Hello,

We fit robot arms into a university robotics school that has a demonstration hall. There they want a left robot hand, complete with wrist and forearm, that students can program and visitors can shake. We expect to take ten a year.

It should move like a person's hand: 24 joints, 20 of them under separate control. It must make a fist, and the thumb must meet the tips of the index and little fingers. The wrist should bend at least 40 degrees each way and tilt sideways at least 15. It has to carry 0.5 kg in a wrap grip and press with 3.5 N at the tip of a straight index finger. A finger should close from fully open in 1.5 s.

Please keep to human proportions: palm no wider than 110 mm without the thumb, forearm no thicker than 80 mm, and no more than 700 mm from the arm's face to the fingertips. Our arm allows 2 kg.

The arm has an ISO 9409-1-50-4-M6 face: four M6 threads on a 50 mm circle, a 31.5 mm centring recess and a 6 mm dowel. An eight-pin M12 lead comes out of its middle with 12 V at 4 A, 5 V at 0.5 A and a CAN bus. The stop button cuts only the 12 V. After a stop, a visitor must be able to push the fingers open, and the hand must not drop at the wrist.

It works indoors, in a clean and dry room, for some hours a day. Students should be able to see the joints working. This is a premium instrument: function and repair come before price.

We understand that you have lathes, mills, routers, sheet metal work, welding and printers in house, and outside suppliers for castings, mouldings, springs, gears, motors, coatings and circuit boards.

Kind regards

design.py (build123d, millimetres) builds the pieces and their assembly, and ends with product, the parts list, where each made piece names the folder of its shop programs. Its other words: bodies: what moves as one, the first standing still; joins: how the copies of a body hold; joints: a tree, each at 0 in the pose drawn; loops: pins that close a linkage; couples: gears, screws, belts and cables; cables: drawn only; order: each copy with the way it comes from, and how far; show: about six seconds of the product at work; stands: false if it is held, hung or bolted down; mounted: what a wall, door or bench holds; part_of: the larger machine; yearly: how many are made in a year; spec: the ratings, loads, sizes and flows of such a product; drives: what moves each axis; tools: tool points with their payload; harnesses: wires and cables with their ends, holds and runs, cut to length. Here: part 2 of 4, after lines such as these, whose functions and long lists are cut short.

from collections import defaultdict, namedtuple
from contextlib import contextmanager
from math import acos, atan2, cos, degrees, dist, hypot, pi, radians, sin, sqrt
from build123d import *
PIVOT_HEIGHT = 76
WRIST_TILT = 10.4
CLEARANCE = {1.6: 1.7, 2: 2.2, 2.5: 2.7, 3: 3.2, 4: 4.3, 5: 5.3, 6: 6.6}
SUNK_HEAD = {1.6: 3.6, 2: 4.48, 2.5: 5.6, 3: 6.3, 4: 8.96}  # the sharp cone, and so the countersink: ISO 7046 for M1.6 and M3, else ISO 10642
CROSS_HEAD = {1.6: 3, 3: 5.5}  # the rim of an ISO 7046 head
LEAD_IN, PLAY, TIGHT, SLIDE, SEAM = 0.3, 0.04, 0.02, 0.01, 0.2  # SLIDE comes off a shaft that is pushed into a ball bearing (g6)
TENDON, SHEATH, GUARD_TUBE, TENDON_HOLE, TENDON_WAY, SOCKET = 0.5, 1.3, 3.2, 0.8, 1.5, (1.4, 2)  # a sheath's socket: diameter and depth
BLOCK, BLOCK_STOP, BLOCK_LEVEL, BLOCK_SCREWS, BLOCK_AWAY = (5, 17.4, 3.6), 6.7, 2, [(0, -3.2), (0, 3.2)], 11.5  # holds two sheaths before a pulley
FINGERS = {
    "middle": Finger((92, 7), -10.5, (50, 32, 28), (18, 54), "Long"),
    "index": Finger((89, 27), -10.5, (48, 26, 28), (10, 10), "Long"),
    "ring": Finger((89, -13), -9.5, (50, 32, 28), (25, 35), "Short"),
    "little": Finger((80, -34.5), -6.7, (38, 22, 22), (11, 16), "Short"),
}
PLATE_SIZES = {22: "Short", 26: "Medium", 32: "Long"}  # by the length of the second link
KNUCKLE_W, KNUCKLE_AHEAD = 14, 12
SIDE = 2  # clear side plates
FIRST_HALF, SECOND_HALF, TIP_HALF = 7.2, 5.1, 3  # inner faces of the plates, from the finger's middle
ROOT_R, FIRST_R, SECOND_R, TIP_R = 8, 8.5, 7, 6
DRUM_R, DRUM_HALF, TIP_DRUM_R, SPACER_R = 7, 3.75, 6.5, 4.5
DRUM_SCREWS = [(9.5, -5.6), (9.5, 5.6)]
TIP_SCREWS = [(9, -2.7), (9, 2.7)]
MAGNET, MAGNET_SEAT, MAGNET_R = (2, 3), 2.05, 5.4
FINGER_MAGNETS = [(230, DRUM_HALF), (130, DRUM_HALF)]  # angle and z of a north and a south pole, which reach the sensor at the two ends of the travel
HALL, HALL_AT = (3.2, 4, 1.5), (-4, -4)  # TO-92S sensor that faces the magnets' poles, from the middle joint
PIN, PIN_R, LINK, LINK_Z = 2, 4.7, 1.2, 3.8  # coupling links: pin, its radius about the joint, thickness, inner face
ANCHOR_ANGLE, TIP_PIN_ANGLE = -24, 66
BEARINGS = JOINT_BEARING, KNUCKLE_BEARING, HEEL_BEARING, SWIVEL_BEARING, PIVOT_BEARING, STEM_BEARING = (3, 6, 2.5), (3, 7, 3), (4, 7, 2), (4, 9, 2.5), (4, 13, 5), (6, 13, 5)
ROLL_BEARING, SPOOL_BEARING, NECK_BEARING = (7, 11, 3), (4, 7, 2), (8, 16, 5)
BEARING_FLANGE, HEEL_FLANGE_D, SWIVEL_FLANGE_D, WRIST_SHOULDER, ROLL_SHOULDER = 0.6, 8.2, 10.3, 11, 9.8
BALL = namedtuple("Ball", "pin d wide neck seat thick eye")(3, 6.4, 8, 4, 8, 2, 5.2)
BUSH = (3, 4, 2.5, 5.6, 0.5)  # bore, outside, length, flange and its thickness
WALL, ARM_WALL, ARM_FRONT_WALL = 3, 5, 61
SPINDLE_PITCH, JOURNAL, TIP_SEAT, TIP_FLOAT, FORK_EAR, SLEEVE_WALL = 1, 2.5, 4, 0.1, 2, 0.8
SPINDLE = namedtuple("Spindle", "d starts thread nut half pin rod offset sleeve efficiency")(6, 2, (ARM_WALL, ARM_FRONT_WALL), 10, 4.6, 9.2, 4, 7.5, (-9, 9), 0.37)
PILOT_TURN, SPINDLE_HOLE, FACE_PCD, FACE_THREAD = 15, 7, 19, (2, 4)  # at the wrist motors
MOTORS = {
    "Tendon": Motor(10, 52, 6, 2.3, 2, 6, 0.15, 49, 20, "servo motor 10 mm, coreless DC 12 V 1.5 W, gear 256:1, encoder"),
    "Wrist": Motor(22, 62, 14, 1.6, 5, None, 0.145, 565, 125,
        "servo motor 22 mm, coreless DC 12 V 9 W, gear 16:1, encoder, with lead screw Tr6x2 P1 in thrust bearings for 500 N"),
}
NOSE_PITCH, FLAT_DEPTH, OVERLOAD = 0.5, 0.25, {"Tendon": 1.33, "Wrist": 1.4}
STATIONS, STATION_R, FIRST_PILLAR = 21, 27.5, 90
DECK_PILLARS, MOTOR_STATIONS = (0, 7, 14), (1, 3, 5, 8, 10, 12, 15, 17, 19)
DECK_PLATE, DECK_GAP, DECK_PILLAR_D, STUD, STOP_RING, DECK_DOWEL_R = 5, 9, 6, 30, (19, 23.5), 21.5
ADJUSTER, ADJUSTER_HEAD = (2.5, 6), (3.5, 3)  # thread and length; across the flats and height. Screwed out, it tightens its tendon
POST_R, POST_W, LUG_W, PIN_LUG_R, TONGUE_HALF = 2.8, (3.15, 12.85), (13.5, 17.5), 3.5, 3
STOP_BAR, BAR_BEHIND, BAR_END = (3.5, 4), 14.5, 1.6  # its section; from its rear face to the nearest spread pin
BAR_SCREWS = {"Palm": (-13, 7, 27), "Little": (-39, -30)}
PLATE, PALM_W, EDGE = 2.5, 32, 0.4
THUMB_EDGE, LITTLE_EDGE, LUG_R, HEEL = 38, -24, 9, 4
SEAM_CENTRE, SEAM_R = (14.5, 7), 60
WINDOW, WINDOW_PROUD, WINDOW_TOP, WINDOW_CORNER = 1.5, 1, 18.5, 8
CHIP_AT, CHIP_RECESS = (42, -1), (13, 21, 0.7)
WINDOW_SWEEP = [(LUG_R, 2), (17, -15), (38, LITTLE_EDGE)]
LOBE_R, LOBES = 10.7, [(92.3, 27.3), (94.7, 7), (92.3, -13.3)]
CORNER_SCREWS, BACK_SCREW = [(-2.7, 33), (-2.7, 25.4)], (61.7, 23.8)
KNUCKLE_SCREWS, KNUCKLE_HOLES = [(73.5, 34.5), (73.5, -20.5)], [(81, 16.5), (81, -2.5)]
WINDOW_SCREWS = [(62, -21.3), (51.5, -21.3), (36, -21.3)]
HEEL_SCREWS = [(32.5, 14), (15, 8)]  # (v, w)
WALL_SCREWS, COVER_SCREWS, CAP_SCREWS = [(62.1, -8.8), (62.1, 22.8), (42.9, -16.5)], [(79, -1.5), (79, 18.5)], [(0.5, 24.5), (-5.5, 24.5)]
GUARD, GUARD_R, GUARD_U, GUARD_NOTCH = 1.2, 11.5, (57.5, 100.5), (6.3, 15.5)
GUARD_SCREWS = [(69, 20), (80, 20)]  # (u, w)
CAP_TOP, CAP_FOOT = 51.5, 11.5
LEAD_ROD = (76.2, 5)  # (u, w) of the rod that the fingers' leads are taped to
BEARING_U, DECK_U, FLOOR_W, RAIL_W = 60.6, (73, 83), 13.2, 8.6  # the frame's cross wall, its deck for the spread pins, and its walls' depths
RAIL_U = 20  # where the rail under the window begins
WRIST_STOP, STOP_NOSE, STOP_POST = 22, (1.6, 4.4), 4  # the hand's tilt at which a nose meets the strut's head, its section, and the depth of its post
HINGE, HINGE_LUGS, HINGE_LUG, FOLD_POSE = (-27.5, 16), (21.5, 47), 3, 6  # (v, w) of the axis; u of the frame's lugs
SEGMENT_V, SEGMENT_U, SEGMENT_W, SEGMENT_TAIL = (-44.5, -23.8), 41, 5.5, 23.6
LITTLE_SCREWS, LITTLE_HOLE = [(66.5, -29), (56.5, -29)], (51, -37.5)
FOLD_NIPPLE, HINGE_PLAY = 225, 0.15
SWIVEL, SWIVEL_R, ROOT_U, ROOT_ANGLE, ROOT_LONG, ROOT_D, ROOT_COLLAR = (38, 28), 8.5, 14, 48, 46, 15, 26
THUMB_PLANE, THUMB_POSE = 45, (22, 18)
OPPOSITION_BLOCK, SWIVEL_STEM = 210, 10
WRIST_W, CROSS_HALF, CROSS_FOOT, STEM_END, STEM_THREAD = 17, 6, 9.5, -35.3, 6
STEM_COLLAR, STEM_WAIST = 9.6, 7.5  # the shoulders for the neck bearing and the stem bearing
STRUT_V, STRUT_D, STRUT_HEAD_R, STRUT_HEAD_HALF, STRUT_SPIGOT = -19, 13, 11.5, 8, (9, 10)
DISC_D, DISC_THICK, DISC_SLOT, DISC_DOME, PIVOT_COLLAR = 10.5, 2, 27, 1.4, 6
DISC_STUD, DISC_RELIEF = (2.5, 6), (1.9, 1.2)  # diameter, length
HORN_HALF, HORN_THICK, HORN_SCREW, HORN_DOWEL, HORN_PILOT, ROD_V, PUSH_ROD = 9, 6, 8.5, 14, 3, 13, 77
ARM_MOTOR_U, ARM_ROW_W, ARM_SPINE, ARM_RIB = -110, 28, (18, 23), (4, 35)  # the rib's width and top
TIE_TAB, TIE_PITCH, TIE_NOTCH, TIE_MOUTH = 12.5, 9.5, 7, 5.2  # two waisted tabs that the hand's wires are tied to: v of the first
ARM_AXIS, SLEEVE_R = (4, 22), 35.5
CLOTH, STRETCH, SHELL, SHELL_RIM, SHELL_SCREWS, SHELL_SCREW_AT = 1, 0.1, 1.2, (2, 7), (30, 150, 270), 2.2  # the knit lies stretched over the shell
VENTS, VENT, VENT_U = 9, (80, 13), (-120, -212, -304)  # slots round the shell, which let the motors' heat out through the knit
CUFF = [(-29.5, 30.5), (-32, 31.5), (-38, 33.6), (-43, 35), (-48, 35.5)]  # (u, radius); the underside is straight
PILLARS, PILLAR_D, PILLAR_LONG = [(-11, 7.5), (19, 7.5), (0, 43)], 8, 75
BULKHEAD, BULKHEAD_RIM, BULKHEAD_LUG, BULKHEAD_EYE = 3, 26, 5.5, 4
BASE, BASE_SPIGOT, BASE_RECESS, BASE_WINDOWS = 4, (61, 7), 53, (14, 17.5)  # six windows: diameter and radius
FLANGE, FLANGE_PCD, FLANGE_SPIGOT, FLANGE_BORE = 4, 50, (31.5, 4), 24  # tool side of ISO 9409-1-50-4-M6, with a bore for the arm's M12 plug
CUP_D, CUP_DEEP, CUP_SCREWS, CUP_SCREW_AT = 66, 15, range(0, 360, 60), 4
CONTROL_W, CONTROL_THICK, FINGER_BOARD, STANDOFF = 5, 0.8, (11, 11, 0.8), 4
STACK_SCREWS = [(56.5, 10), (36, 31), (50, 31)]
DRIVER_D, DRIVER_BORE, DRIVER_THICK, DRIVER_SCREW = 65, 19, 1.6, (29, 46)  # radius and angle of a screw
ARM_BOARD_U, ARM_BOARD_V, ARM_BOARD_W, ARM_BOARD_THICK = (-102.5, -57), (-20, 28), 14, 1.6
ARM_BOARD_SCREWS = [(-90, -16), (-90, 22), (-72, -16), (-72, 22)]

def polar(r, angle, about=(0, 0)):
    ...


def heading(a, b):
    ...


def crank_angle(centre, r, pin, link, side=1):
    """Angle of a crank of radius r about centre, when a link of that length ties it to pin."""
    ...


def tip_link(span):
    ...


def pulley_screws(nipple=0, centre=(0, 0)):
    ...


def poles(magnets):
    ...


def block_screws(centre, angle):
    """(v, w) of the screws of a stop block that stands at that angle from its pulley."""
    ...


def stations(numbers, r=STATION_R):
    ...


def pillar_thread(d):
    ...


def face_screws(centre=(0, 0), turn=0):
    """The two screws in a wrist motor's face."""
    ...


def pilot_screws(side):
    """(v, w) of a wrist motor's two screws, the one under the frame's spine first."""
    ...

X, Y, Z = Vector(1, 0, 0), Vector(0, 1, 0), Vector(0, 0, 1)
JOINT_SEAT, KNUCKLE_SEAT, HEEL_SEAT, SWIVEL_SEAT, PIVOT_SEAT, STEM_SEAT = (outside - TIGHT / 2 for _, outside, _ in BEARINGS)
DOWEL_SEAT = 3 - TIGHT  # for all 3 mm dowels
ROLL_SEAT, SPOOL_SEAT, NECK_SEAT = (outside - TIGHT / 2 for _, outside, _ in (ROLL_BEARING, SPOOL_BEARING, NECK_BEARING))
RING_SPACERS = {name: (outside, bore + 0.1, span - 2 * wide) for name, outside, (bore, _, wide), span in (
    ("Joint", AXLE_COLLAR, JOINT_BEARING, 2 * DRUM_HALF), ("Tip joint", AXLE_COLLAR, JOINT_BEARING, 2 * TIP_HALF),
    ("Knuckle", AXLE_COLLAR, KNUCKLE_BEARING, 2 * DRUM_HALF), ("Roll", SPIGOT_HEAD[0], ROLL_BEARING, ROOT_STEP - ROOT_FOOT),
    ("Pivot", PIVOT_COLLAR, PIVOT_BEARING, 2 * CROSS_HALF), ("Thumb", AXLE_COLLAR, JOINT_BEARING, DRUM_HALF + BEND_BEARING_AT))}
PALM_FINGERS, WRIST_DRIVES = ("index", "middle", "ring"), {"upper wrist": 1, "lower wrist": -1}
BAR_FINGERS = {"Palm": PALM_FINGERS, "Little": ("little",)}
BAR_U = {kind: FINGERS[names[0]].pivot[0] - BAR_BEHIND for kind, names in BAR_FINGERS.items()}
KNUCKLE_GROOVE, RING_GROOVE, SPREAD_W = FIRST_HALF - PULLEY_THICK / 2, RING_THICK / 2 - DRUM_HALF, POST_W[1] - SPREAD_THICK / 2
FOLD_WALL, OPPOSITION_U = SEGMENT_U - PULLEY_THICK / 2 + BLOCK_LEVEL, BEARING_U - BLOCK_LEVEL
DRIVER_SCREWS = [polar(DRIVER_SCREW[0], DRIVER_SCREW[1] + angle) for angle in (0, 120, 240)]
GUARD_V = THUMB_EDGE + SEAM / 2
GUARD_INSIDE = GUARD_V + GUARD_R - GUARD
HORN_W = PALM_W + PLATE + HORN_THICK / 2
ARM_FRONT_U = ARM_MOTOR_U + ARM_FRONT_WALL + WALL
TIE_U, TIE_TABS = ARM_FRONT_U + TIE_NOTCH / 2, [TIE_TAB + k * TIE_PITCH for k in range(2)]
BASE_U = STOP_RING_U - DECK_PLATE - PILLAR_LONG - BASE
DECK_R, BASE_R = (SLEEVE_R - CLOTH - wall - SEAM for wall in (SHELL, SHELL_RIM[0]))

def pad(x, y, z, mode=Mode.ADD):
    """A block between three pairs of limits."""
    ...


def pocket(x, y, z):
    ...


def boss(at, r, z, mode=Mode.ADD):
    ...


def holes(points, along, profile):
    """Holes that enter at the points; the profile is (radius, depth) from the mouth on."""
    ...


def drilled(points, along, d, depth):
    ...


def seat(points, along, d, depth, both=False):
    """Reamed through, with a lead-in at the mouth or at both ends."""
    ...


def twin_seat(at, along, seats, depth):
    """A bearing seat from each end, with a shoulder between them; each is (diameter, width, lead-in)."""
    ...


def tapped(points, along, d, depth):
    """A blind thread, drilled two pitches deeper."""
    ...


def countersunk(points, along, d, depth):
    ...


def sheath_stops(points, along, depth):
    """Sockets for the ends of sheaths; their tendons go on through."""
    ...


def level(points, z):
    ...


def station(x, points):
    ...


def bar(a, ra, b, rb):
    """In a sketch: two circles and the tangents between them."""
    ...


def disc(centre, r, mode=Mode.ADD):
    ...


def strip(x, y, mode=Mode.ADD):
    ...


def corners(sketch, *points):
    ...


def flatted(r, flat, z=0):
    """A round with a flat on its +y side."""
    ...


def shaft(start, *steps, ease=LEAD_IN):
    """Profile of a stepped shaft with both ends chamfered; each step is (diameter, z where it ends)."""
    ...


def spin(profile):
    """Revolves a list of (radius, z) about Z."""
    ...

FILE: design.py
# ---------------------------------------------------------------- Pieces of the palm


def window_outline():
    with BuildSketch() as outline:
        with BuildLine():
            ThreePointArc(*WINDOW_SWEEP)
            Polyline(WINDOW_SWEEP[-1], (80, LITTLE_EDGE), (80, WINDOW_TOP), (LUG_R, WINDOW_TOP), WINDOW_SWEEP[0])
        make_face()
        fillet(corners(outline, (LUG_R, WINDOW_TOP)), WINDOW_CORNER)
        disc(SEAM_CENTRE, SEAM_R, Mode.INTERSECT)
        offset(amount=-SEAM, kind=Kind.INTERSECTION)
    return outline.sketch


def spread_lugs(kind, root):
    """A tongue from u = root to each spread pin, and the screw holes of the stop bar behind them."""
    for name in BAR_FINGERS[kind]:
        u, v = pivot = FINGERS[name].pivot
        pad((root, u), (v - TONGUE_HALF, v + TONGUE_HALF), LUG_W)
        boss(pivot, PIN_LUG_R, LUG_W)
        seat([(u, v, LUG_W[0])], Z, DOWEL_SEAT, LUG_W[1] - LUG_W[0])
    countersunk([(BAR_U[kind] + STOP_BAR[0] / 2, v, LUG_W[1]) for v in BAR_SCREWS[kind]], -Z, 1.6, LUG_W[1] - LUG_W[0])


def make_palm_frame():
    """Milled from billet. Its rail lies under the window."""
    rail, top, wall, seat_w = -19, THUMB_EDGE - 0.5, (BEARING_U, BEARING_U + WALL), CONTROL_W + STANDOFF
    head, post_top = polar(STRUT_V, 90 + WRIST_STOP), HINGE[1] + 3.2
    nose = round(head[0] + sqrt(STRUT_HEAD_R**2 - (rail - head[1]) ** 2), 1)
    with BuildPart() as part:
        # Rail on the little finger's side, with the lugs of the palm hinge and the bracket of its stop block
        pad((RAIL_U, 66), (LITTLE_EDGE, rail), (PLATE, RAIL_W))
        pad((66, 70), (LITTLE_EDGE, rail), (PLATE, 7))
        pad((31, 65), (LITTLE_EDGE, rail), (WINDOW, PLATE))
        pad((70, 78.5), (LITTLE_EDGE, -18), (PLATE, 7))
        for u in HINGE_LUGS:
            with BuildSketch(Plane.YZ.offset(u)):
                bar(HINGE, 3.2, (LITTLE_EDGE + 1, HINGE[1]), 3.2)
                strip((LITTLE_EDGE, rail), (PLATE, post_top))
            extrude(amount=HINGE_LUG)
            drilled([(u, *HINGE)], X, BUSH[1], HINGE_LUG)
        pad((FOLD_WALL, FOLD_WALL + WALL), (rail, -13.5), (6, PALM_W))
        pad((FOLD_WALL, HINGE_LUGS[1] + HINGE_LUG), (rail, -17.5), (6, post_top))
        # The wrist's stop on the rear lug's post, which keeps the lug off the wrist sensor
        pad((nose, HINGE_LUGS[0]), (rail - STOP_NOSE[0], rail), (post_top - STOP_NOSE[1], post_top))
        pad((HINGE_LUGS[0], HINGE_LUGS[0] + STOP_POST), (LITTLE_EDGE + 1.5, rail), (RAIL_W, post_top))
        # Heel and wall on the thumb's side
        pad((HEEL, HEEL + 6), (CAP_FOOT, top), (PLATE, FLOOR_W))
        pad((HEEL, HEEL + 9), (28.8, top), (PLATE, LUG_W[1]))
        pad((HEEL, wall[1]), (34, top), (PLATE, FLOOR_W))
        pad((wall[1], 78.5), (34, top), (PLATE, 7))
        pad((70, 78.5), (31.5, top), (PLATE, 7))
        # Cross wall with the swivel's bearing and two notches for the sheaths
        pad((BEARING_U, 66), (-22.5, rail), (PLATE, LUG_W[1]))
        with BuildSketch(Plane.YZ.offset(BEARING_U)) as section:
            bar((GUARD_V, GUARD_R), GUARD_R - GUARD - 0.1, (GUARD_V, PALM_W + PLATE - GUARD_R), GUARD_R - GUARD - 0.1)
            strip((34, 60), (PLATE, PALM_W), Mode.INTERSECT)
            disc(SWIVEL, 6.2)
            strip((-22.5, SWIVEL[0]), (FLOOR_W, LUG_W[1]))
            for v in ((-12, -6), (20, SWIVEL[0])):
                strip(v, (FLOOR_W, PALM_W))
            fillet(corners(section, (33, PALM_W)), 4.2)
        extrude(amount=WALL)
        # Deck of the spread pins, with the guard's shelf and the cover's posts
        pad(DECK_U, (-21, top), LUG_W)
        for v in ((-21, -16.5), (34.5, top)):
            pad((wall[1], DECK_U[0]), v, LUG_W)
        pad((wall[1], DECK_U[1]), (34.5, GUARD_INSIDE), (LUG_W[1], 22.5))
        fillet([edge for edge in part.edges().filter_by(Axis.Z) for u in (wall[1], DECK_U[0]) if dist((edge.center().X, edge.center().Y), (u, 34.5)) < 0.01], 2.1)
        for u, v in COVER_SCREWS:
            pad((u - 2.3, u + 2.3), (v - 2.3, v + 2.3), (LUG_W[1], PALM_W))
        spread_lugs("Palm", DECK_U[1])
        # Bosses for the back plate and the control board
        boss(BACK_SCREW, 3, (PLATE, FLOOR_W))
        u, v = STACK_SCREWS[0]
        pad((u - 2, wall[1]), (v - 2, v + 2), (seat_w, FLOOR_W))
        for u, v in STACK_SCREWS[1:]:
            pad((u - 2, u + 2), (v - 2, top), (seat_w, FLOOR_W))
        # Holes
        drilled([(BEARING_U, *SWIVEL)], X, SWIVEL_SEAT, WALL)
        drilled(station(BEARING_U, block_screws(SWIVEL, OPPOSITION_BLOCK)) + station(FOLD_WALL, block_screws(HINGE, 0)), X, 1.6, WALL)
        drilled([(LEAD_ROD[0], top, LEAD_ROD[1])], -Y, PIN, top - LITTLE_EDGE)
        tapped([(*BACK_SCREW, PLATE)], Z, 3, 6.5)
        drilled(level(KNUCKLE_SCREWS, PLATE), Z, 2, 7 - PLATE)
        tapped(level(WINDOW_SCREWS, WINDOW), Z, 1.6, 4.2)
        drilled(level(STACK_SCREWS, seat_w), Z, 1.6, FLOOR_W - seat_w)
        tapped(level(COVER_SCREWS, PALM_W), -Z, 2, 4.5)
        tapped(level(WALL_SCREWS, PALM_W), -Z, 1.6, 3.6)
        drilled(station(HEEL, HEEL_SCREWS[1:]), X, 3, 6)
        tapped(station(HEEL, HEEL_SCREWS[:1]), X, 3, 5.8)
        tapped([(u, GUARD_INSIDE, w) for u, w in GUARD_SCREWS], -Y, 1.6, 4.5)
    return part.part


def make_back_plate():
    with BuildPart() as part:
        with BuildSketch() as outline:
            strip((-LUG_R, 80), (WINDOW_TOP, THUMB_EDGE))
            disc(SEAM_CENTRE, SEAM_R - SEAM, Mode.INTERSECT)
            strip((-LUG_R, LUG_R), (0, WINDOW_TOP))
            Circle(LUG_R)
            fillet(corners(outline, (LUG_R, WINDOW_TOP)), WINDOW_CORNER)
        extrude(amount=PLATE)
        chamfer(part.edges().group_by(Axis.Z)[0], EDGE)
        pad((22, 68), (WINDOW_TOP - 1.2, WINDOW_TOP), (WINDOW, PLATE))  # ledge under the window
        countersunk(level([*CORNER_SCREWS, BACK_SCREW], 0), Z, 3, PLATE)
        drilled([(0, 0, 0)], Z, PIVOT_BEARING[0] + TIGHT, PLATE)
    return part.part


def make_knuckle_plate():
    with BuildPart() as part:
        with BuildSketch() as outline:
            strip((60, LOBES[0][0]), (LITTLE_EDGE, THUMB_EDGE))
            disc(SEAM_CENTRE, SEAM_R, Mode.SUBTRACT)
            with Locations(*LOBES):
                Circle(LOBE_R)
            fillet(corners(outline, (97, 17), (97, -3)), 0.8)
        extrude(amount=PLATE)
        chamfer(part.edges().group_by(Axis.Z)[0], EDGE)
        countersunk(level(KNUCKLE_SCREWS, 0), Z, 2, PLATE)
        drilled(level([FINGERS[name].pivot for name in PALM_FINGERS], 0), Z, BUSH[0] + PLAY, PLATE)
        drilled(level(KNUCKLE_HOLES, 0), Z, 1.8, PLATE)
    return part.part


def make_window():
    wide, long, deep = CHIP_RECESS
    with BuildPart() as part:
        extrude(outline := window_outline(), WINDOW, Z)
        extrude(outline, WINDOW_PROUD, -Z)
        chamfer(part.edges().group_by(Axis.Z)[0], EDGE)
        with BuildSketch(Plane((*CHIP_AT, WINDOW))):
            RectangleRounded(wide, long, 2.2)
        extrude(amount=-deep, mode=Mode.SUBTRACT)
        countersunk(level(WINDOW_SCREWS, -WINDOW_PROUD), Z, 1.6, WINDOW + WINDOW_PROUD)
    return part.part


def make_guard():
    back, palm = (GUARD_V, GUARD_R), (GUARD_V, PALM_W + PLATE - GUARD_R)
    with BuildPart() as part:
        with BuildSketch(Plane.YZ.offset(GUARD_U[0])):
            with Locations((GUARD_V, (back[1] + palm[1]) / 2)):
                SlotCenterToCenter(dist(back, palm), 2 * GUARD_R, rotation=90)
                SlotCenterToCenter(dist(back, palm), 2 * (GUARD_R - GUARD), rotation=90, mode=Mode.SUBTRACT)
            strip((0, GUARD_V), (0, PALM_W + PLATE), Mode.SUBTRACT)
        extrude(amount=GUARD_U[1] - GUARD_U[0])
        pocket((GUARD_U[0], GUARD_U[0] + GUARD_NOTCH[0]), (GUARD_V, 60), (GUARD_NOTCH[1], 40))  # room for the swivel's pulley
        countersunk([(u, GUARD_V + GUARD_R, w) for u, w in GUARD_SCREWS], -Y, 1.6, GUARD)
    return part.part


def make_corner_cap():
    """Carries the swivel's rear bearing and ties back plate and palm cover together."""
    crown = SWIVEL[1] + SWIVEL_R
    with BuildPart() as part:
        with BuildSketch(Plane.YZ.offset(-LUG_R)) as outline:
            with BuildLine():
                Polyline((SWIVEL[0], crown), (31, crown), (31, PALM_W), (20, PALM_W), (20, 15), (CAP_FOOT, 15), (CAP_FOOT, PLATE), (GUARD_V, PLATE), (GUARD_V, 0))
                TangentArc((CAP_TOP, 20), (GUARD_V, 0), tangent=(0, -1))
                Line((CAP_TOP, 20), (CAP_TOP, crown - CAP_TOP + SWIVEL[0]))
                TangentArc((CAP_TOP, crown - CAP_TOP + SWIVEL[0]), (SWIVEL[0], crown), tangent=(0, 1))
            make_face()
            fillet(corners(outline, (20, 15), (31, crown)), 3.5)
        extrude(amount=LUG_R + HEEL, dir=X)
        seat([(HEEL, *SWIVEL)], -X, HEEL_SEAT, LUG_R + HEEL)
        drilled(station(HEEL, HEEL_SCREWS), -X, CLEARANCE[3], LUG_R + HEEL)
        tapped(level(CORNER_SCREWS, PLATE), Z, 3, 6.5)
        tapped(level(CAP_SCREWS, PALM_W), -Z, 2, 4.5)
    return part.part


def make_palm_cover():
    """Closes the palm and carries the second lug of the wrist pivot."""
    front, lug = 87, 5.5
    outer = [(22, -20.5), (front, -20.5), (front, THUMB_EDGE), (65, THUMB_EDGE), (8, 25.5), (4, 28.5), (-LUG_R, 28.5), (-LUG_R, 20)]
    inner = [(8, -lug), (65, 25.5), (6, 20), (6, lug)]
    with BuildPart() as part:
        with BuildSketch(Plane.XY.offset(PALM_W)) as outline:
            Polygon((0, -lug), inner[0], *outer[:4], inner[1], *outer[4:], *inner[2:], (0, lug), align=None)
            Circle(lug)
            fillet(corners(outline, *inner, *outer[:2]), 4)
        extrude(amount=PLATE)
        chamfer(part.edges().group_by(Axis.Z)[-1], EDGE)
        countersunk(level(COVER_SCREWS + CAP_SCREWS, PALM_W + PLATE), -Z, 2, PLATE)
        countersunk(level(WALL_SCREWS, PALM_W + PLATE), -Z, 1.6, PLATE)
        drilled([(0, 0, PALM_W)], Z, PIVOT_BEARING[0] + TIGHT, PLATE)
        drilled([(HORN_SCREW, 0, PALM_W)], Z, 2, PLATE)
        drilled([(HORN_DOWEL, 0, PALM_W)], Z, DOWEL_SEAT, PLATE)
    return part.part


def make_segment():
    """The hinged bracket of the little finger: a thin deck under its plate, whose tapered tail lies open. The rest is"""
    (outer, inner), (axis, deep), (_, v), bar_u = SEGMENT_V, HINGE, FINGERS["little"].pivot, BAR_U["Little"]
    tail, front = HINGE_LUGS[0] + HINGE_LUG + BUSH[4] + HINGE_PLAY, HINGE_LUGS[1] - BUSH[4] - HINGE_PLAY
    with BuildPart() as part:
        # Tail and deck
        with BuildSketch():
            Polygon((SEGMENT_TAIL, inner), (SEGMENT_TAIL, axis - 2.7), (SEGMENT_U, -38.5), (SEGMENT_U, -41.5), (SEGMENT_U + WALL, -41.5), (SEGMENT_U + WALL, inner), align=None)
        extrude(amount=SEGMENT_W)
        with BuildSketch() as recess:
            Polygon((25.5, -26.5), (SEGMENT_U - 0.5, -35.2), (SEGMENT_U - 0.5, -26.5), align=None)
            fillet(recess.vertices(), 1.1)
        extrude(amount=3, mode=Mode.SUBTRACT)
        with BuildSketch(Plane.XY.offset(PLATE)):
            Polygon((SEGMENT_U, inner), (SEGMENT_U, -40), (57, outer + 0.5), (69.5, outer + 0.5), (69.5, inner), align=None)
        extrude(amount=SEGMENT_W - PLATE)
        # The hinge pin's two lugs; the front one carries the pulley
        pad((tail, tail + 5), (axis - 2.7, axis + 2.7), (SEGMENT_W, deep + 2.7))
        pad((SEGMENT_U, front), (-33.6, axis + 2.7), (SEGMENT_W, deep + 6))
        pad((SEGMENT_U, front), (axis, -21.8), (deep - 5.6, deep))
        # Post, and the arm to the spread pin
        pad((bar_u - 5, bar_u - SEAM), (v - TONGUE_HALF, v + TONGUE_HALF), (SEGMENT_W, LUG_W[1]))
        pad((bar_u - 1, bar_u + STOP_BAR[0] + 1), (v - 7.2, v + 7.2), LUG_W)
        spread_lugs("Little", bar_u)
        drilled([(tail, *HINGE)], X, DOWEL_SEAT, front - tail)
        countersunk(station(front, pulley_screws(FOLD_NIPPLE, HINGE)), -X, 1.6, front - SEGMENT_U)
        drilled(level(LITTLE_SCREWS, PLATE), Z, 2, SEGMENT_W - PLATE)
    return part.part


def make_segment_plate():
    outer, inner = SEGMENT_V
    rear, nose = SEGMENT_U + WALL + SEAM, 87
    with BuildPart() as part:
        with BuildSketch() as outline:
            Polygon((rear, inner), (rear, -41), (56, outer), (nose, outer), (nose, inner + 0.4), align=None)
            fillet(corners(outline, (nose, outer), (nose, inner), (56, outer)), 10.5)
        extrude(amount=PLATE)
        chamfer(part.edges().group_by(Axis.Z)[0], EDGE)
        countersunk(level(LITTLE_SCREWS, 0), Z, 2, PLATE)
        drilled([(*FINGERS["little"].pivot, 0)], Z, BUSH[0] + PLAY, PLATE)
        drilled([(*LITTLE_HOLE, 0)], Z, 2.2, PLATE)
    return part.part


# ---------------------------------------------------------------- Pieces of the wrist and forearm


def make_wrist_cross():
    """The pivot's bore runs along y, the stem down z."""
    low, high = STRUT_V - STRUT_HEAD_HALF, STRUT_V + STRUT_HEAD_HALF
    with BuildPart() as part:
        with BuildSketch(Plane.XZ):
            Circle(8)
            strip((-8, 8), (-CROSS_FOOT, 0))
        extrude(amount=CROSS_HALF, both=True)
        spin(shaft(STEM_END, (3, low + 0.2), (STEM_BEARING[0], low + STEM_BEARING[2]), (STEM_WAIST, high - NECK_BEARING[2]), (NECK_BEARING[0], high),
            (STEM_COLLAR, -CROSS_FOOT + 1)))
        twin_seat((0, -CROSS_HALF, 0), Y, 2 * [(PIVOT_SEAT, PIVOT_BEARING[2], LEAD_IN)], 2 * CROSS_HALF)
    return part.part


def make_strut():
    """z runs into the forearm; the bend axis runs along y."""
    spigot, long = STRUT_SPIGOT
    with BuildPart() as part:
        with BuildSketch(Plane.XZ) as section:
            Circle(STRUT_HEAD_R)
            Polygon(*shaft(0, (STRUT_D, -ARM_FRONT_U), (spigot - TIGHT, long - ARM_FRONT_U)), align=None)
            strip((-STRUT_HEAD_R, 0), (-STRUT_HEAD_R, STRUT_HEAD_R), Mode.SUBTRACT)
            fillet(corners(section, (STRUT_D / 2, STRUT_HEAD_R)), 3)
        revolve(axis=Axis.Z)
        pad((-20, 20), (-STRUT_HEAD_HALF, STRUT_HEAD_HALF), (-20, 80), Mode.INTERSECT)
        twin_seat((0, -STRUT_HEAD_HALF, 0), Y, [(NECK_SEAT, NECK_BEARING[2], LEAD_IN / 2), (STEM_SEAT, STEM_BEARING[2], LEAD_IN)], 2 * STRUT_HEAD_HALF)
        drilled([(STRUT_HEAD_R, -3, 0)], -X, 2.5, 7)  # grease hole
        drilled([(spigot, 0, long / 2 - ARM_FRONT_U)], -X, 3, 2 * spigot)
    return part.part


def make_pivot_axle():
    """z is w."""
    end = PALM_W + PLATE + HORN_PILOT
    with BuildPart() as part:
        spin(shaft(0.2, (PIVOT_BEARING[0], PLATE), (PIVOT_COLLAR, WRIST_W - CROSS_HALF), (PIVOT_BEARING[0], end)))
        tapped([(0, 0, 0.2)], Z, 2.5, 7)
        tapped([(0, 0, end)], -Z, 2.5, 7)
    return part.part


def make_pivot_disc():
    with BuildPart() as part:
        spin(shaft(-DISC_STUD[1], (DISC_STUD[0], -DISC_RELIEF[1]), (DISC_RELIEF[0], 0), (DISC_D, DISC_THICK)))
        with Locations((0, 0, DISC_THICK - 0.4)):
            Sphere(DISC_DOME)
        for side in (1, -1):
            pocket((side * DISC_DOME, side * DISC_D), (-0.6, 0.6), (DISC_THICK - 1, DISC_THICK))
    return part.part


def make_horn():
    """Carries the two push rods' balls. The pivot axle and a dowel take their forces, and its screws only hold it down."""
    foot, half = PALM_W + PLATE, HORN_THICK / 2
    with BuildPart() as part:
        with BuildSketch(Plane.XY.offset(foot)):
            RectangleRounded(HORN_THICK, 2 * HORN_HALF, 1)
            Circle(4.2)
        extrude(amount=HORN_THICK)
        with BuildSketch(Plane.XY.offset(foot)):
            bar((0, 0), 4.2, (HORN_DOWEL, 0), 3.2)
        extrude(amount=half + 0.5)
        countersunk([(0, 0, foot + HORN_THICK)], -Z, 2.5, HORN_THICK)
        countersunk([(HORN_SCREW, 0, foot + half + 0.5)], -Z, 2, half + 0.5)
        drilled([(0, 0, foot)], Z, PIVOT_BEARING[0] + TIGHT, HORN_PILOT + SEAM)
        drilled([(HORN_DOWEL, 0, foot)], Z, 3 + TIGHT, HORN_THICK)
        for side in (1, -1):
            drilled([(0, side * HORN_HALF, HORN_W)], -side * Y, DOWEL_SEAT, HORN_HALF)
    return part.part


def make_forearm_frame():
    """Holds the strut, the two wrist drives and the forearm board."""
    wide, (spigot, long), motor = (-25, 25), STRUT_SPIGOT, MOTORS["Wrist"]
    span, front, block = (ARM_MOTOR_U + ARM_WALL, ARM_FRONT_U - WALL), (ARM_FRONT_U - WALL, ARM_FRONT_U), (STRUT_V - 6, STRUT_V + 6.5)
    with BuildPart() as part:
        pad((ARM_MOTOR_U, ARM_FRONT_U), wide, ARM_SPINE)
        with BuildSketch(Plane.XY.offset(ARM_SPINE[1])) as rib:
            strip(span, (-ARM_RIB[0] / 2, ARM_RIB[0] / 2))
            for wall in ((ARM_MOTOR_U, span[0]), front):
                strip(wall, (-9, 9))
            fillet(corners(rib, *[(u, v) for u in span for v in (-1, 1)]), 2.6)
        extrude(amount=ARM_RIB[1] - ARM_SPINE[1])
        with BuildSketch(Plane.YZ.offset(ARM_MOTOR_U)):
            Polygon((-15, 3), (wide[1], 3), (wide[1], 36), (5, 47), (-5, 47), (wide[0], 35), (wide[0], 12), align=None)
        extrude(amount=ARM_WALL)
        pad(front, wide, (ARM_SPINE[0], ARM_ROW_W + SPINDLE.d / 2))
        with BuildSketch(Plane.XY.offset(ARM_SPINE[0])):
            for v in TIE_TABS:
                strip((ARM_FRONT_U, TIE_U), (v - TIE_PITCH / 2, min(v + TIE_PITCH / 2, wide[1])))
                strip((TIE_U, TIE_U + TIE_NOTCH / 2), (v - (TIE_PITCH - TIE_MOUTH) / 2, v + (TIE_PITCH - TIE_MOUTH) / 2))
            for v in (TIE_TAB - TIE_PITCH, *TIE_TABS):
                disc((TIE_U, v + TIE_PITCH / 2), TIE_NOTCH / 2, Mode.SUBTRACT)
        extrude(amount=ARM_SPINE[1] - ARM_SPINE[0])
        pad((ARM_FRONT_U - long, ARM_FRONT_U), block, (WRIST_W - 6, WRIST_W + 6))
        for at in ARM_BOARD_SCREWS:
            boss(at, 2.5, (ARM_BOARD_W, ARM_SPINE[0]))
        for side in (1, -1):
            v = side * ROD_V
            with BuildSketch(Plane.XY.offset(ARM_SPINE[0])):  # way for a motor screw and its key
                with Locations((span[0] + 6, pilot_screws(side)[0][0])):
                    RectangleRounded(12, 9, 2.2)
            extrude(amount=3, mode=Mode.SUBTRACT)
            drilled([(ARM_MOTOR_U, v, ARM_ROW_W)], X, motor.nose, motor.nose_long)
            drilled([(ARM_MOTOR_U, v, ARM_ROW_W)], X, SPINDLE_HOLE, ARM_WALL)
            drilled(station(ARM_MOTOR_U, pilot_screws(side)), X, CLEARANCE[2], ARM_WALL)
            drilled([(ARM_MOTOR_U, v - side * SPINDLE.offset, ARM_ROW_W)], X, SPINDLE.rod - TIGHT, ARM_FRONT_U - ARM_MOTOR_U)
            drilled([(front[0], v, ARM_ROW_W)], X, TIP_SEAT, WALL)
        seat([(ARM_FRONT_U, STRUT_V, WRIST_W)], -X, spigot, long + 0.5)
        drilled([(ARM_FRONT_U, STRUT_V, WRIST_W)], -X, spigot - 0.2, long + 1.25)
        drilled([(ARM_FRONT_U - long / 2, STRUT_V, WRIST_W)], -Z, CLEARANCE[3], 6)
        drilled(station(ARM_MOTOR_U, PILLARS), X, CLEARANCE[4], ARM_WALL)
        drilled(level(ARM_BOARD_SCREWS, ARM_BOARD_W), Z, 2, ARM_SPINE[1] - ARM_BOARD_W)
    return part.part


def make_pillar(d, thread):
    with BuildPart() as part:
        spin(shaft(0, (d, PILLAR_LONG)))
        tapped([(0, 0, 0)], Z, thread, pillar_thread(thread))
        tapped([(0, 0, PILLAR_LONG)], -Z, thread, pillar_thread(thread))
    return part.part


def make_bulkhead():
    """Joins the wrist's pillars to those of the tendon drives, and carries the front driver board."""
    wrist, deck = [(v - ARM_AXIS[0], w - ARM_AXIS[1]) for v, w in PILLARS], [polar(STATION_R, FIRST_PILLAR + angle) for angle in (120, 240, 0)]
    with BuildPart() as part:
        with BuildSketch() as outline:
            Circle(DECK_R)
            Circle(BULKHEAD_RIM, mode=Mode.SUBTRACT)
            for lug, eye in zip(wrist, deck):
                bar(lug, BULKHEAD_LUG, polar(STATION_R, heading((0, 0), lug)), BULKHEAD_LUG)
                bar(lug, BULKHEAD_LUG, eye, BULKHEAD_EYE)
            fillet([corner for corner in outline.vertices() if abs(hypot(corner.X, corner.Y) - BULKHEAD_RIM) < PLAY], 2.2)
        extrude(amount=BULKHEAD)
        drilled(level(wrist, 0), Z, CLEARANCE[4], BULKHEAD)
        drilled(level(deck, 0), Z, CLEARANCE[3], BULKHEAD)
        drilled([(y, x, 0) for x, y in DRIVER_SCREWS], Z, 1.6, BULKHEAD)
    return part.part


def make_base():
    """Closes the forearm, carries the arm's socket and plugs into the flange."""
    spigot, long = BASE_SPIGOT
    with BuildPart() as part:
        spin(shaft(-long, (spigot - SEAM, 0), (2 * BASE_R, BASE), ease=0.5))
        holes([(0, 0, -long)], Z, [(BASE_RECESS / 2, 0), (BASE_RECESS / 2, long), (6, long), (6, long + BASE)])
        pillars = [polar(STATION_R, FIRST_PILLAR + angle) for angle in (0, 120, 240)]
        drilled(level(pillars, 0), -Z, 16, long)
        countersunk(level(pillars, 0), Z, 3, BASE)
        drilled([(*polar(BASE_WINDOWS[1], angle), 0) for angle in CUP_SCREWS], Z, BASE_WINDOWS[0], BASE)
        tapped([(-y, x, BASE) for x, y in DRIVER_SCREWS], -Z, 1.6, 3)
        for angle in SHELL_SCREWS:
            tapped([(*polar(BASE_R, angle), SHELL_SCREW_AT)], Vector(*polar(-1, angle)), 2, 5)
        for angle in CUP_SCREWS:
            drilled([(*polar(spigot / 2, angle), -CUP_SCREW_AT)], Vector(*polar(-1, angle)), 3, 5)
    return part.part


def make_flange():
    """A cup that is bolted to the arm first. Its ISO 9409-1-50-4-M6 face is z = 0."""
    (spigot, long), rim = FLANGE_SPIGOT, FLANGE + CUP_DEEP
    with BuildPart() as part:
        spin(shaft(0, (CUP_D, rim)))
        spin(shaft(-long, (spigot - TIGHT, FLANGE)))
        drilled([(0, 0, rim)], -Z, BASE_SPIGOT[0], CUP_DEEP)
        drilled([(0, 0, -long)], Z, FLANGE_BORE, long + FLANGE)
        drilled(level([polar(FLANGE_PCD / 2, 90 * k + 45) for k in range(4)], 0), Z, CLEARANCE[6], FLANGE)
        drilled([(0, FLANGE_PCD / 2, 0)], Z, 6 + TIGHT, FLANGE)
        for angle in CUP_SCREWS:
            countersunk([(*polar(CUP_D / 2, angle), rim - CUP_SCREW_AT)], Vector(*polar(-1, angle)), 3, 4)
    return part.part


def forearm_skin(inset, mode):
    """The sleeve's outer shape, less inset all round."""
    for u, r in CUFF:
        with BuildSketch(Plane.YZ.offset(u)) as section:
            disc((ARM_AXIS[0] - SLEEVE_R + r, ARM_AXIS[1]), r - inset)
        add(section.sketch)
    loft(ruled=True, mode=mode)
    extrude(section.sketch, BASE_U - CUFF[-1][0], mode=mode)


def make_shell():
    with BuildPart() as part:
        with BuildSketch(Plane.YZ.offset(CUFF[-1][0])):
            disc(ARM_AXIS, SLEEVE_R - CLOTH)
            disc(ARM_AXIS, SLEEVE_R - CLOTH - SHELL, Mode.SUBTRACT)
        extrude(amount=BASE_U - CUFF[-1][0])
        with BuildSketch(Plane.YZ.offset(BASE_U)):
            disc(ARM_AXIS, SLEEVE_R - CLOTH)
            disc(ARM_AXIS, SLEEVE_R - CLOTH - SHELL_RIM[0], Mode.SUBTRACT)
        extrude(amount=SHELL_RIM[1])
        for angle in range(10, 360, 360 // VENTS):
            with BuildSketch(Plane((0, *ARM_AXIS), X, (0, *polar(1, angle)))):
                with Locations(*[(u, 0) for u in VENT_U]):
                    SlotOverall(*VENT)
            extrude(amount=SLEEVE_R, mode=Mode.SUBTRACT)
        for angle in SHELL_SCREWS:
            mouth, sink = SUNK_HEAD[2] / 2, (SUNK_HEAD[2] - CLEARANCE[2]) / 2
            holes([(BASE_U + SHELL_SCREW_AT, *polar(SLEEVE_R - CLOTH, angle, ARM_AXIS))], Vector(0, *polar(-1, angle)), [(mouth, 0), (mouth, SEAM), (mouth - sink, SEAM + sink), (mouth - sink, 2 * SHELL)])
    return part.part


def make_sleeve():
    with BuildPart() as part:
        forearm_skin(0, Mode.ADD)
        forearm_skin(CLOTH + STRETCH, Mode.SUBTRACT)
    return part.part


# ---------------------------------------------------------------- Boards: x is u, y is -v, and the parts face the back of the hand

CONTROL_OUTLINE = [(13, 24), (13, -6), (17, -13), (34, -13), (36, -18.6), (68, -18.6), (70.5, 0), (70.5, 19.5), (57.5, 19.5), (57.5, 33.6), (30, 33.6), (30, 24)]
ARM_OUTLINE = [(ARM_BOARD_U[i], ARM_BOARD_V[j]) for i, j in ((0, 1), (0, 0), (1, 0), (1, 1))]

FINGER_OUTLINE = [(i * FINGER_BOARD[0] / 2, j * FINGER_BOARD[1] / 2) for i, j in ((-1, 1), (-1, -1), (1, -1), (1, 1))]

# Each motor's socket: the wrist's two on the forearm board, and one behind each tendon motor on a driver board
WRIST_SOCKETS, SOCKET_AHEAD = {"lower wrist": "J2", "upper wrist": "J3"}, 0.7  # of its motor, in stations
ARM_NETS = ["+12V_IN", "+12V_IN", "GND", "GND", "+5V_IN", "GND", "CANH", "CANL"]
SUPPLY_NETS, DRIVER_NETS = ["+12V", "GND", "+12V", "GND", "+5V"], ["ENABLE", "FAULT", "CANH", "CANL"]
CONTROL_NETS, SERVICE_NETS = ["+5V", "GND", "CANH", "CANL", "GND"], ["MCLR", "PGD", "PGC", "GND"]
HALL_SOCKETS = {"little": ("J3", -14.5), "ring": ("J4", -7.5), "middle": ("J5", 2.5), "index": ("J6", 15.5)}  # with its v


def net(name):
    return name.upper().replace(" ", "_")


def motor_nets(name):
    return [f"{net(name)}_M1", f"{net(name)}_M2", "+3V3", "GND", f"{net(name)}_A", f"{net(name)}_B"]


def sensor_nets(name):
    return ["+3V3", f"{net(name)}_ANGLE", "GND"]


def hall_nets(name):
    """In the order of a TO-92 sensor's legs."""
    return ["+3V3", "GND", f"{net(name)}_ANGLE"]


def make_board(outline, thick, screws=(), d=1.8):
    with BuildPart() as part:
        with BuildSketch():
            Polygon(*[(u, -v) for u, v in reversed(outline)], align=None)
            for u, v in screws:
                disc((u, -v), d / 2, Mode.SUBTRACT)
        extrude(amount=thick)
    return part.part


def make_driver_board():
    """A ring round the sheaths."""
    with BuildPart() as part:
        boss((0, 0), DRIVER_D / 2, (0, DRIVER_THICK))
        Hole(DRIVER_BORE / 2)
        drilled(level(stations(DECK_PILLARS), 0), Z, DECK_PILLAR_D + 2 * SEAM, DRIVER_THICK)
        drilled(level(DRIVER_SCREWS, 0), Z, 1.8, DRIVER_THICK)
    return part.part


# ---------------------------------------------------------------- Bought parts


def drive_recess(z, size, deep, cross=False):
    with BuildSketch(Plane.XY.offset(z)) as recess:
        if cross:
            Rectangle(size, size / 4)
            Rectangle(size / 4, size)
        else:
            RegularPolygon(size / 2, 6, major_radius=False)
    extrude(recess.sketch, -deep, mode=Mode.SUBTRACT)


def make_sunk_screw(d, long):
    cone = SUNK_HEAD[d] / 2
    rim = [(CROSS_HEAD[d] / 2, CROSS_HEAD[d] / 2 - cone), (CROSS_HEAD[d] / 2, 0)] if d in CROSS_HEAD else [(cone, 0)]
    with BuildPart() as part:
        spin([(0, -long), (0.4 * d, -long), (d / 2, 0.1 * d - long), (d / 2, d / 2 - cone), *rim, (0, 0)])
        drive_recess(0, d if d in CROSS_HEAD else 0.65 * d, 0.35 * d, cross=d in CROSS_HEAD)
    return part.part


def make_head_screw(d, long, head, high, crown, cross=False):
    with BuildPart() as part:
        boss((0, 0), head / 2, (0, high))
        fillet(part.edges().sort_by(Axis.Z)[-1], crown)
        spin([(0, -long), (0.38 * d, -long), (d / 2, 0.12 * d - long), (d / 2, 0), (0, 0)])
        drive_recess(high, d if cross else 0.7 * d, high / 2, cross)
    return part.part


def make_hex_nut(d, across, high):
    with BuildPart() as part:
        with BuildSketch():
            RegularPolygon(across / 2, 6, major_radius=False)
            Circle(d / 2, mode=Mode.SUBTRACT)
        extrude(amount=high)
    return part.part


def make_dowel(d, long):
    with BuildPart() as part:
        spin(shaft(0, (d, long), ease=d / 10))
    return part.part


def make_ring(bearing, outer, flange=None, flange_wide=BEARING_FLANGE):
    """One ring of a ball bearing. The wrist's inner rings sit with a light press (k5), which its sizes don't show"""
    bore, outside, wide = bearing
    thin = outside - bore <= 3
    split = bore + (outside - bore) * (0.45 if thin else 0.32)
    with BuildPart() as part:
        spin(shaft(0, (outside if outer else split, wide), ease=0.3 if outer and not thin else 0.1))
        if flange:
            boss((0, 0), flange / 2, (0, flange_wide))
        drilled([(0, 0, 0)], Z, split + 2 * PLAY if outer else bore, wide)
    return part.part


def make_ball():
    with BuildPart() as part:
        Sphere(BALL.d / 2)
        Cylinder(BALL.neck / 2, BALL.wide)
        Hole((BALL.pin - TIGHT / 2) / 2)
    return part.part


def make_ball_seat():
    with BuildPart() as part:
        Cylinder(BALL.seat / 2, BALL.thick)
        Sphere((BALL.d + PLAY) / 2, mode=Mode.SUBTRACT)
    return part.part


def make_adjuster():
    """Hollow screw with a socket for a sheath in its head; z = 0 is its tip."""
    (d, long), (across, high) = ADJUSTER, ADJUSTER_HEAD
    with BuildPart() as part:
        spin(shaft(0, (d, long + high / 2)))
        with BuildSketch(Plane.XY.offset(long)):
            RegularPolygon(across / 2, 6, major_radius=False)
        extrude(amount=high)
        sheath_stops([(0, 0, long + high)], -Z, long + high)
    return part.part


def make_motor(kind):
    motor = MOTORS[kind]
    with BuildPart() as part:
        spin(shaft(-motor.long, (motor.d, 4 - motor.long), (motor.d - 0.4, -motor.long / 2.5), (motor.d, 0), ease=0.2))
        if kind == "Wrist":
            boss((0, 0), (motor.nose - TIGHT) / 2, (0, motor.nose_long - 0.1))
            drilled(level(face_screws(), 0), -Z, *FACE_THREAD)
        else:
            boss((0, 0), motor.nose / 2, (0, motor.nose_long))
        drilled([(0, 0, -2)], Z, motor.shaft + PLAY, motor.long)
    return part.part


def make_motor_shaft():
    motor = MOTORS["Tendon"]
    with BuildPart() as part:
        boss((0, 0), motor.shaft / 2, (PLAY - 2, motor.nose_long))
        extrude(flatted(motor.shaft / 2, motor.shaft / 2 - FLAT_DEPTH), motor.shaft_long)
    return part.part


def make_spindle():
    start, end = SPINDLE.thread
    with BuildPart() as part:
        spin(shaft(PLAY - 2, (MOTORS["Wrist"].shaft, start), (SPINDLE.d, end - SEAM), (JOURNAL, end + WALL), ease=0.1))
    return part.part


def make_sensor(outside, bore, thick):
    """Case or rotor of a flat hollow-shaft potentiometer."""
    with BuildPart() as part:
        boss((0, 0), outside / 2, (0, thick))
        Hole(bore / 2)
    return part.part


def make_hall_sensor():
    with BuildPart() as part:
        Box(*HALL, align=(Align.CENTER, Align.CENTER, Align.MIN))
        chamfer(part.edges().filter_by(Axis.X).group_by(Axis.Z)[-1], 0.7)
    return part.part


def make_arm_socket():
    """M12 A-coded panel plug (IEC 61076-2-101), with its shoulder on z = 0."""
    with BuildPart() as part:
        spin(shaft(-8, (12, 0), (17, 3), (12, 13), ease=0.6))
        drilled([(0, 0, 13)], -Z, 8.4, 8)
    return part.part


# ---------------------------------------------------------------- Layout: each copy's place, body, join and step of assembly

ARM = Location(Plane((0, 0, PIVOT_HEIGHT), -X, Y))
HAND = ARM * Rot(0, 0, -WRIST_TILT)
SEGMENT = HAND * Pos(0, *HINGE) * Rot(-FOLD_POSE, 0, 0) * Pos(0, *HINGE).inverse()
ROOT = HAND * Pos(ROOT_U, *SWIVEL) * Rot(180 + THUMB_PLANE, 0, 0) * Rot(0, 0, -ROOT_ANGLE)
FLIP = Rot(180, 0, 0)
PLACES, BODIES, FRAMES, NAMED = defaultdict(list), defaultdict(list, forearm=[]), {}, {}
JOINS, JOINTS, LOOPS, COUPLES, CABLES, ORDER, PULLS = [], [], [], [], [], [], {}
BENCHES = [ORDER]
# "glue" is medium-strength retaining compound between metals, and silicone under boards and sensors: a puller or a blade parts them.
# Motor noses, adjusters, the pivot disc and all screws between metals get thread locker; no screw through polycarbonate does, as it would crack it


def point(frame, *at):
    return (frame * Pos(*at)).position if at else frame.position


def way(frame, vector=Z):
    return point(frame, *vector) - point(frame)


def along_u(frame, u, v, w, turn=0):
    """A frame with z along u, x along v and y along w."""
    return frame * Location(Plane((u, v, w), Y, X)) * Rot(0, 0, turn)


def copy(piece, place, body):
    PLACES[piece].append(place)
    BODIES[body].append(name := f"{piece}-{len(PLACES[piece])}")
    return name


def put(names, *moves):
    """One step; the moves lead from the copy's place outward."""
    BENCHES[-1].append({"put": names, "path": moves} if len(moves) > 1 else {"put": names, "from": moves[0].normalized(), "travel": moves[0].length})


def fit(piece, place, body, *moves, press=(), glue=()):
    """A copy and its step. It comes along its own z, unless moves are given."""
    name = copy(piece, place, body)
    put([name], *(moves or [60 * way(place)]))
    JOINS.extend([name, other, how] for how, others in (("press", press), ("glue", glue)) for other in others)
    return name


@contextmanager
def group(name, *moves):
    """What is fitted inside is built aside, and then put in as one."""
    BENCHES.append([])
    yield
    steps = BENCHES.pop()
    BENCHES[-1].append({"group": name, "steps": steps})
    put(["@" + name], *moves)


def screws(piece, frame, points, body, flip=False):
    put([copy(piece, frame * Pos(*p) * Rot(180 * flip, 0, 0), body) for p in points], (-60 if flip else 60) * way(frame))


def joint(name, kind, on, moves, frame, reach=None):
    JOINTS.append({"name": name, "type": kind, "on": on, "moves": moves, "at": point(frame), "axis": way(frame)} | ({"range": reach} if reach else {}))


def bearing(kind, place, housing, bodies, *moves):
    """Both rings of a bearing; bodies are those of the outer and the inner ring. Gives the inner ring."""
    outer, inner = (copy(f"{kind} bearing {ring}", place * FLIP, body) for ring, body in zip(("outer", "inner"), bodies))
    put([outer, inner], *(moves or [60 * way(place)]))
    JOINS.append([outer, housing, "press"])
    return inner


def bearing_pair(kind, frame, half, housing, bodies, spacer=None):
    """One bearing from each end of a bore, and a spacer between their inner rings."""
    first = bearing(kind, frame * Pos(0, 0, half), housing, bodies)
    fit(f"{spacer or kind} spacer", frame * FLIP * Pos(0, 0, -RING_SPACERS[spacer or kind][2] / 2), bodies[1])
    return [first, bearing(kind, frame * FLIP * Pos(0, 0, half), housing, bodies)]


def gearmotor(name, kind, frame):
    """A gearmotor in the forearm, nose first; its shaft is the body "<name> shaft"."""
    NAMED[f"{name} motor"], FRAMES[f"{name} motor"] = [copy(f"{kind} motor", frame, "forearm"), copy(f"{kind} motor shaft", frame, f"{name} shaft")], frame
    put(NAMED[f"{name} motor"], -80 * way(frame))
    joint(f"{name} shaft", "hinge", "forearm", f"{name} shaft", frame)
    return NAMED[f"{name} motor"][1]


def pin_link(name, piece, frame, a, b, z, bodies, *moves):
    """A flat link from pin a of the first body to pin b of the second."""
    place = frame * Pos(*a, z) * Rot(0, 0, heading(a, b))
    fit(piece, place, name, *moves)
    joint(name, "hinge", bodies[0], name, place * Pos(0, 0, LINK / 2))
    LOOPS.append({"between": [name, bodies[1]], "at": point(frame, *b, z + LINK / 2), "axis": way(frame)})


def push_rod(name, ends, bodies):
    """A rod with a ball joint at each end; ends are the frames of the two pins. Gives the balls."""
    a, b = map(point, ends)
    normal = way(ends[0]) - way(ends[0]).project_to_line(b - a)
    eyes = [Location(Plane(p, b - a, normal)) for p in (a, b)]
    link, balls = fit("Push rod", eyes[0] * Pos(0, 0, -BALL.thick / 2), name), []
    for eye, end, body in zip(eyes, ends, bodies):
        balls.append(copy("Wrist ball", end, body))
        put([ring := copy("Wrist ball seat", eye, name), balls[-1]], 20 * way(eye))
        JOINS.append([ring, link, "press"])
    joint(name, "ball", bodies[0], name, eyes[0] * Rot(0, 90, 0))
    LOOPS.append({"type": "ball", "between": [name, bodies[1]], "at": b})
    return balls


def nut_on_screw(name, screw, far, guide):
    """The nut, which stands where its rod just reaches the ball at far."""
    (x, y, z), slide = point(screw.inverse() * far), f"{name} nut"
    place = screw * Pos(0, 0, z - sqrt(PUSH_ROD**2 - x**2 - (y - SPINDLE.pin) ** 2))
    joint(slide, "slide", "forearm", slide, place)
    FRAMES[slide] = place * Pos(0, SPINDLE.pin, 0)
    NAMED[slide] = fit("Wrist nut", place * Rot(0, 90 - 90 * guide, 0), slide, 60 * way(screw, Y))
    return NAMED[slide]


def hang_rod(name, far, side):
    """Lays a push rod into its nut's fork, and pins it from that side. Gives the ball at far."""
    slide, fork = f"{name} nut", BALL.wide + 2 * FORK_EAR
    pin, up = FRAMES[slide] * Rot(0, 90, 0), 60 * way(HAND)
    with group(f"{name} link", up):
        balls = push_rod(f"{name} link", (pin, far), (slide, "palm"))
    fit(f"Dowel {BALL.pin}x{fork}", pin * Pos(0, 0, -fork / 2), slide, side * (fork + 1) * way(pin), up, press=[NAMED[slide], balls[0]])
    return balls[1]


# A point of a sheath or tendon; the radius of a joint's pulley, and its two strands; a strand's sheath, its bare end, and the way it turns the joint when pulled
Via, Pull, Strand = namedtuple("Via", "body at along", defaults=[None]), namedtuple("Pull", "r strands"), namedtuple("Strand", "sheath bare sense")


def via(body, frame, *at):
    """A point that is passed along the frame's x."""
    return Via(body, point(frame, *at), way(frame, X))


def tendon_joint(name, bodies, wheel, limits, pose, r, nipples, stops, thick, ways=([], [])):
    """A hinge about the wheel's z with its two tendons. Their sheaths come by the ways to the stops, where they enter a wall along x.
    The tendons go round the wheel to their nipples, or end on a lever if there are none."""
    joint(name, "hinge", *bodies, wheel, [limit - pose for limit in limits])
    PULLS[name] = Pull(r, [])
    for stop, nipple, before in zip(stops, nipples or (None, None), ways):
        mouth = wheel.inverse() * stop * Pos(thick, 0, 0)
        x, y, _ = point(mouth)
        sense = 1 if way(mouth, X).cross(point(mouth)).Z > 0 else -1
        touch = heading((0, 0), (x, y)) - sense * degrees(acos(r / hypot(x, y)))
        wrap = [(bodies[1], touch)] if nipple is None else [(bodies[0], touch), (bodies[1], nipple + sense * (sense * (touch - nipple) % 360) / 2), (bodies[1], nipple)]
        bare = [Via(body, point(wheel, *polar(r, angle)), way(wheel, polar(1, angle - 90 * sense))) for body, angle in wrap]
        PULLS[name].strands.append(Strand([*before, via(bodies[0], stop), via(bodies[0], stop, SOCKET[1], 0, 0)], [via(bodies[0], stop, thick, 0, 0), *bare], sense))


def stop_block(u, centre, angle):
    """On the rear face of a wall at u, at that angle from its pulley. Gives its two stops."""
    place = along_u(HAND, u, *centre, angle) * Pos(BLOCK_AWAY, 0, 0) * Rot(0, 180, 0)
    fit("Stop block", place, "palm", 2 * way(place), 60 * way(HAND))
    for at in BLOCK_SCREWS:
        fit("Screw M1.6x6", place * Pos(*at, BLOCK[2]), "palm", 80 * way(place))
    return [place * Pos(-BLOCK[0] / 2, side * BLOCK_STOP, BLOCK_LEVEL) for side in (-1, 1)]


def stop_bar(kind, frame, body, *moves):
    fit(f"{kind} stop bar", frame, body, *moves)
    screws("Screw M1.6x8", frame, [(BAR_U[kind] + STOP_BAR[0] / 2, v, LUG_W[1]) for v in BAR_SCREWS[kind]], body)


def finger_frames(name):
    """The yoke and the first link."""
    finger = FINGERS[name]
    yoke = (SEGMENT if name == "little" else HAND) * Pos(*finger.pivot) * Rot(0, 0, finger.heading)
    return yoke, yoke * Pos(KNUCKLE_AHEAD, 0, KNUCKLE_W) * Rot(90, 0, 0) * Rot(0, 0, finger.pose[0])


def axle(kind, frame, half, body, sleeve=None):
    """It slides into its bearings; the plates' screws hold it."""
    fit(kind, frame, body, -40 * way(frame))
    fit(sleeve or f"{kind} sleeve", frame * Pos(0, 0, half), body)


def magnet_pair(magnets, frame, body, drum):
    """The second goes in the other way up."""
    for at, turn in zip(poles(magnets), (Pos(0, 0, -MAGNET[1]), FLIP)):
        fit("Magnet", frame * Pos(*at) * turn, body, 60 * way(frame), glue=[drum])


def outer_links(name, second):
    """Tip and second link of a finger, from the tip inward."""
    first_body, second_body, tip_body = (f"{name} {link}" for link in ("first", "second", "tip"))
    (_, span, tip_span), anchor = FINGERS[name].links, polar(PIN_R, ANCHOR_ANGLE - FINGERS[name].pose[1])
    pin_angle, end, spacer = crank_angle((span, 0), PIN_R, anchor, tip_link(span)), second * Pos(span, 0, 0), (tip_span - TIP_R, 0)
    tip = FRAMES[tip_body] = end * Rot(0, 0, pin_angle - TIP_PIN_ANGLE)
    joint(tip_body, "hinge", second_body, tip_body, tip)

    tip_drum = fit("Tip drum", tip, tip_body)
    bearing_pair("Joint", tip, TIP_HALF, tip_drum, (tip_body, second_body), "Tip joint")
    fit("Dowel 2x8", tip * Pos(*polar(PIN_R, TIP_PIN_ANGLE), -TIP_HALF), tip_body, press=[tip_drum])
    for side in (tip, tip * FLIP):
        fit("Short tip plate" if name == "little" else "Tip plate", side * Pos(0, 0, TIP_HALF), tip_body)
        if side is tip:
            NAMED[tip_body] = fit("Tip spacer", tip * Pos(*spacer, -TIP_HALF), tip_body, -30 * way(tip))
            fit("Tip core", tip * Pos(*spacer, -TIP_HALF), tip_body, -30 * way(tip))
        screws("Screw M1.6x4", side, level([*TIP_SCREWS, spacer], TIP_HALF + SIDE), tip_body)
    axle("Tip axle", end, TIP_HALF, second_body)
    for side in (second * FLIP, second):
        if side is second:
            pin_link(f"{name} tip link", f"{PLATE_SIZES[span]} tip link", second, anchor, polar(PIN_R, pin_angle, (span, 0)), LINK_Z, (first_body, tip_body))
        fit(f"{PLATE_SIZES[span]} second plate", side * Pos(0, 0, SECOND_HALF), second_body)
        if side is not second:
            with group(f"{name} drum", 40 * way(second)):
                drum = fit("Drum", second, second_body)
                bearing_pair("Joint", second, DRUM_HALF, drum, (second_body, first_body))
                magnet_pair(FINGER_MAGNETS, second, second_body, drum)
                fit("Pulley ring", second * Pos(0, 0, RING_GROOVE), second_body, -30 * way(second), glue=[drum])
        screws("Screw M1.6x5", side, level([*DRUM_SCREWS, (span, 0)], SECOND_HALF + SIDE), second_body)


def hall_sensor(name, place, plate):
    FRAMES[f"{name} Hall"] = place * Pos(0, 0, FIRST_HALF) * FLIP
    NAMED[f"{name} Hall"] = fit("Hall sensor", FRAMES[f"{name} Hall"], f"{name} first", glue=[plate])
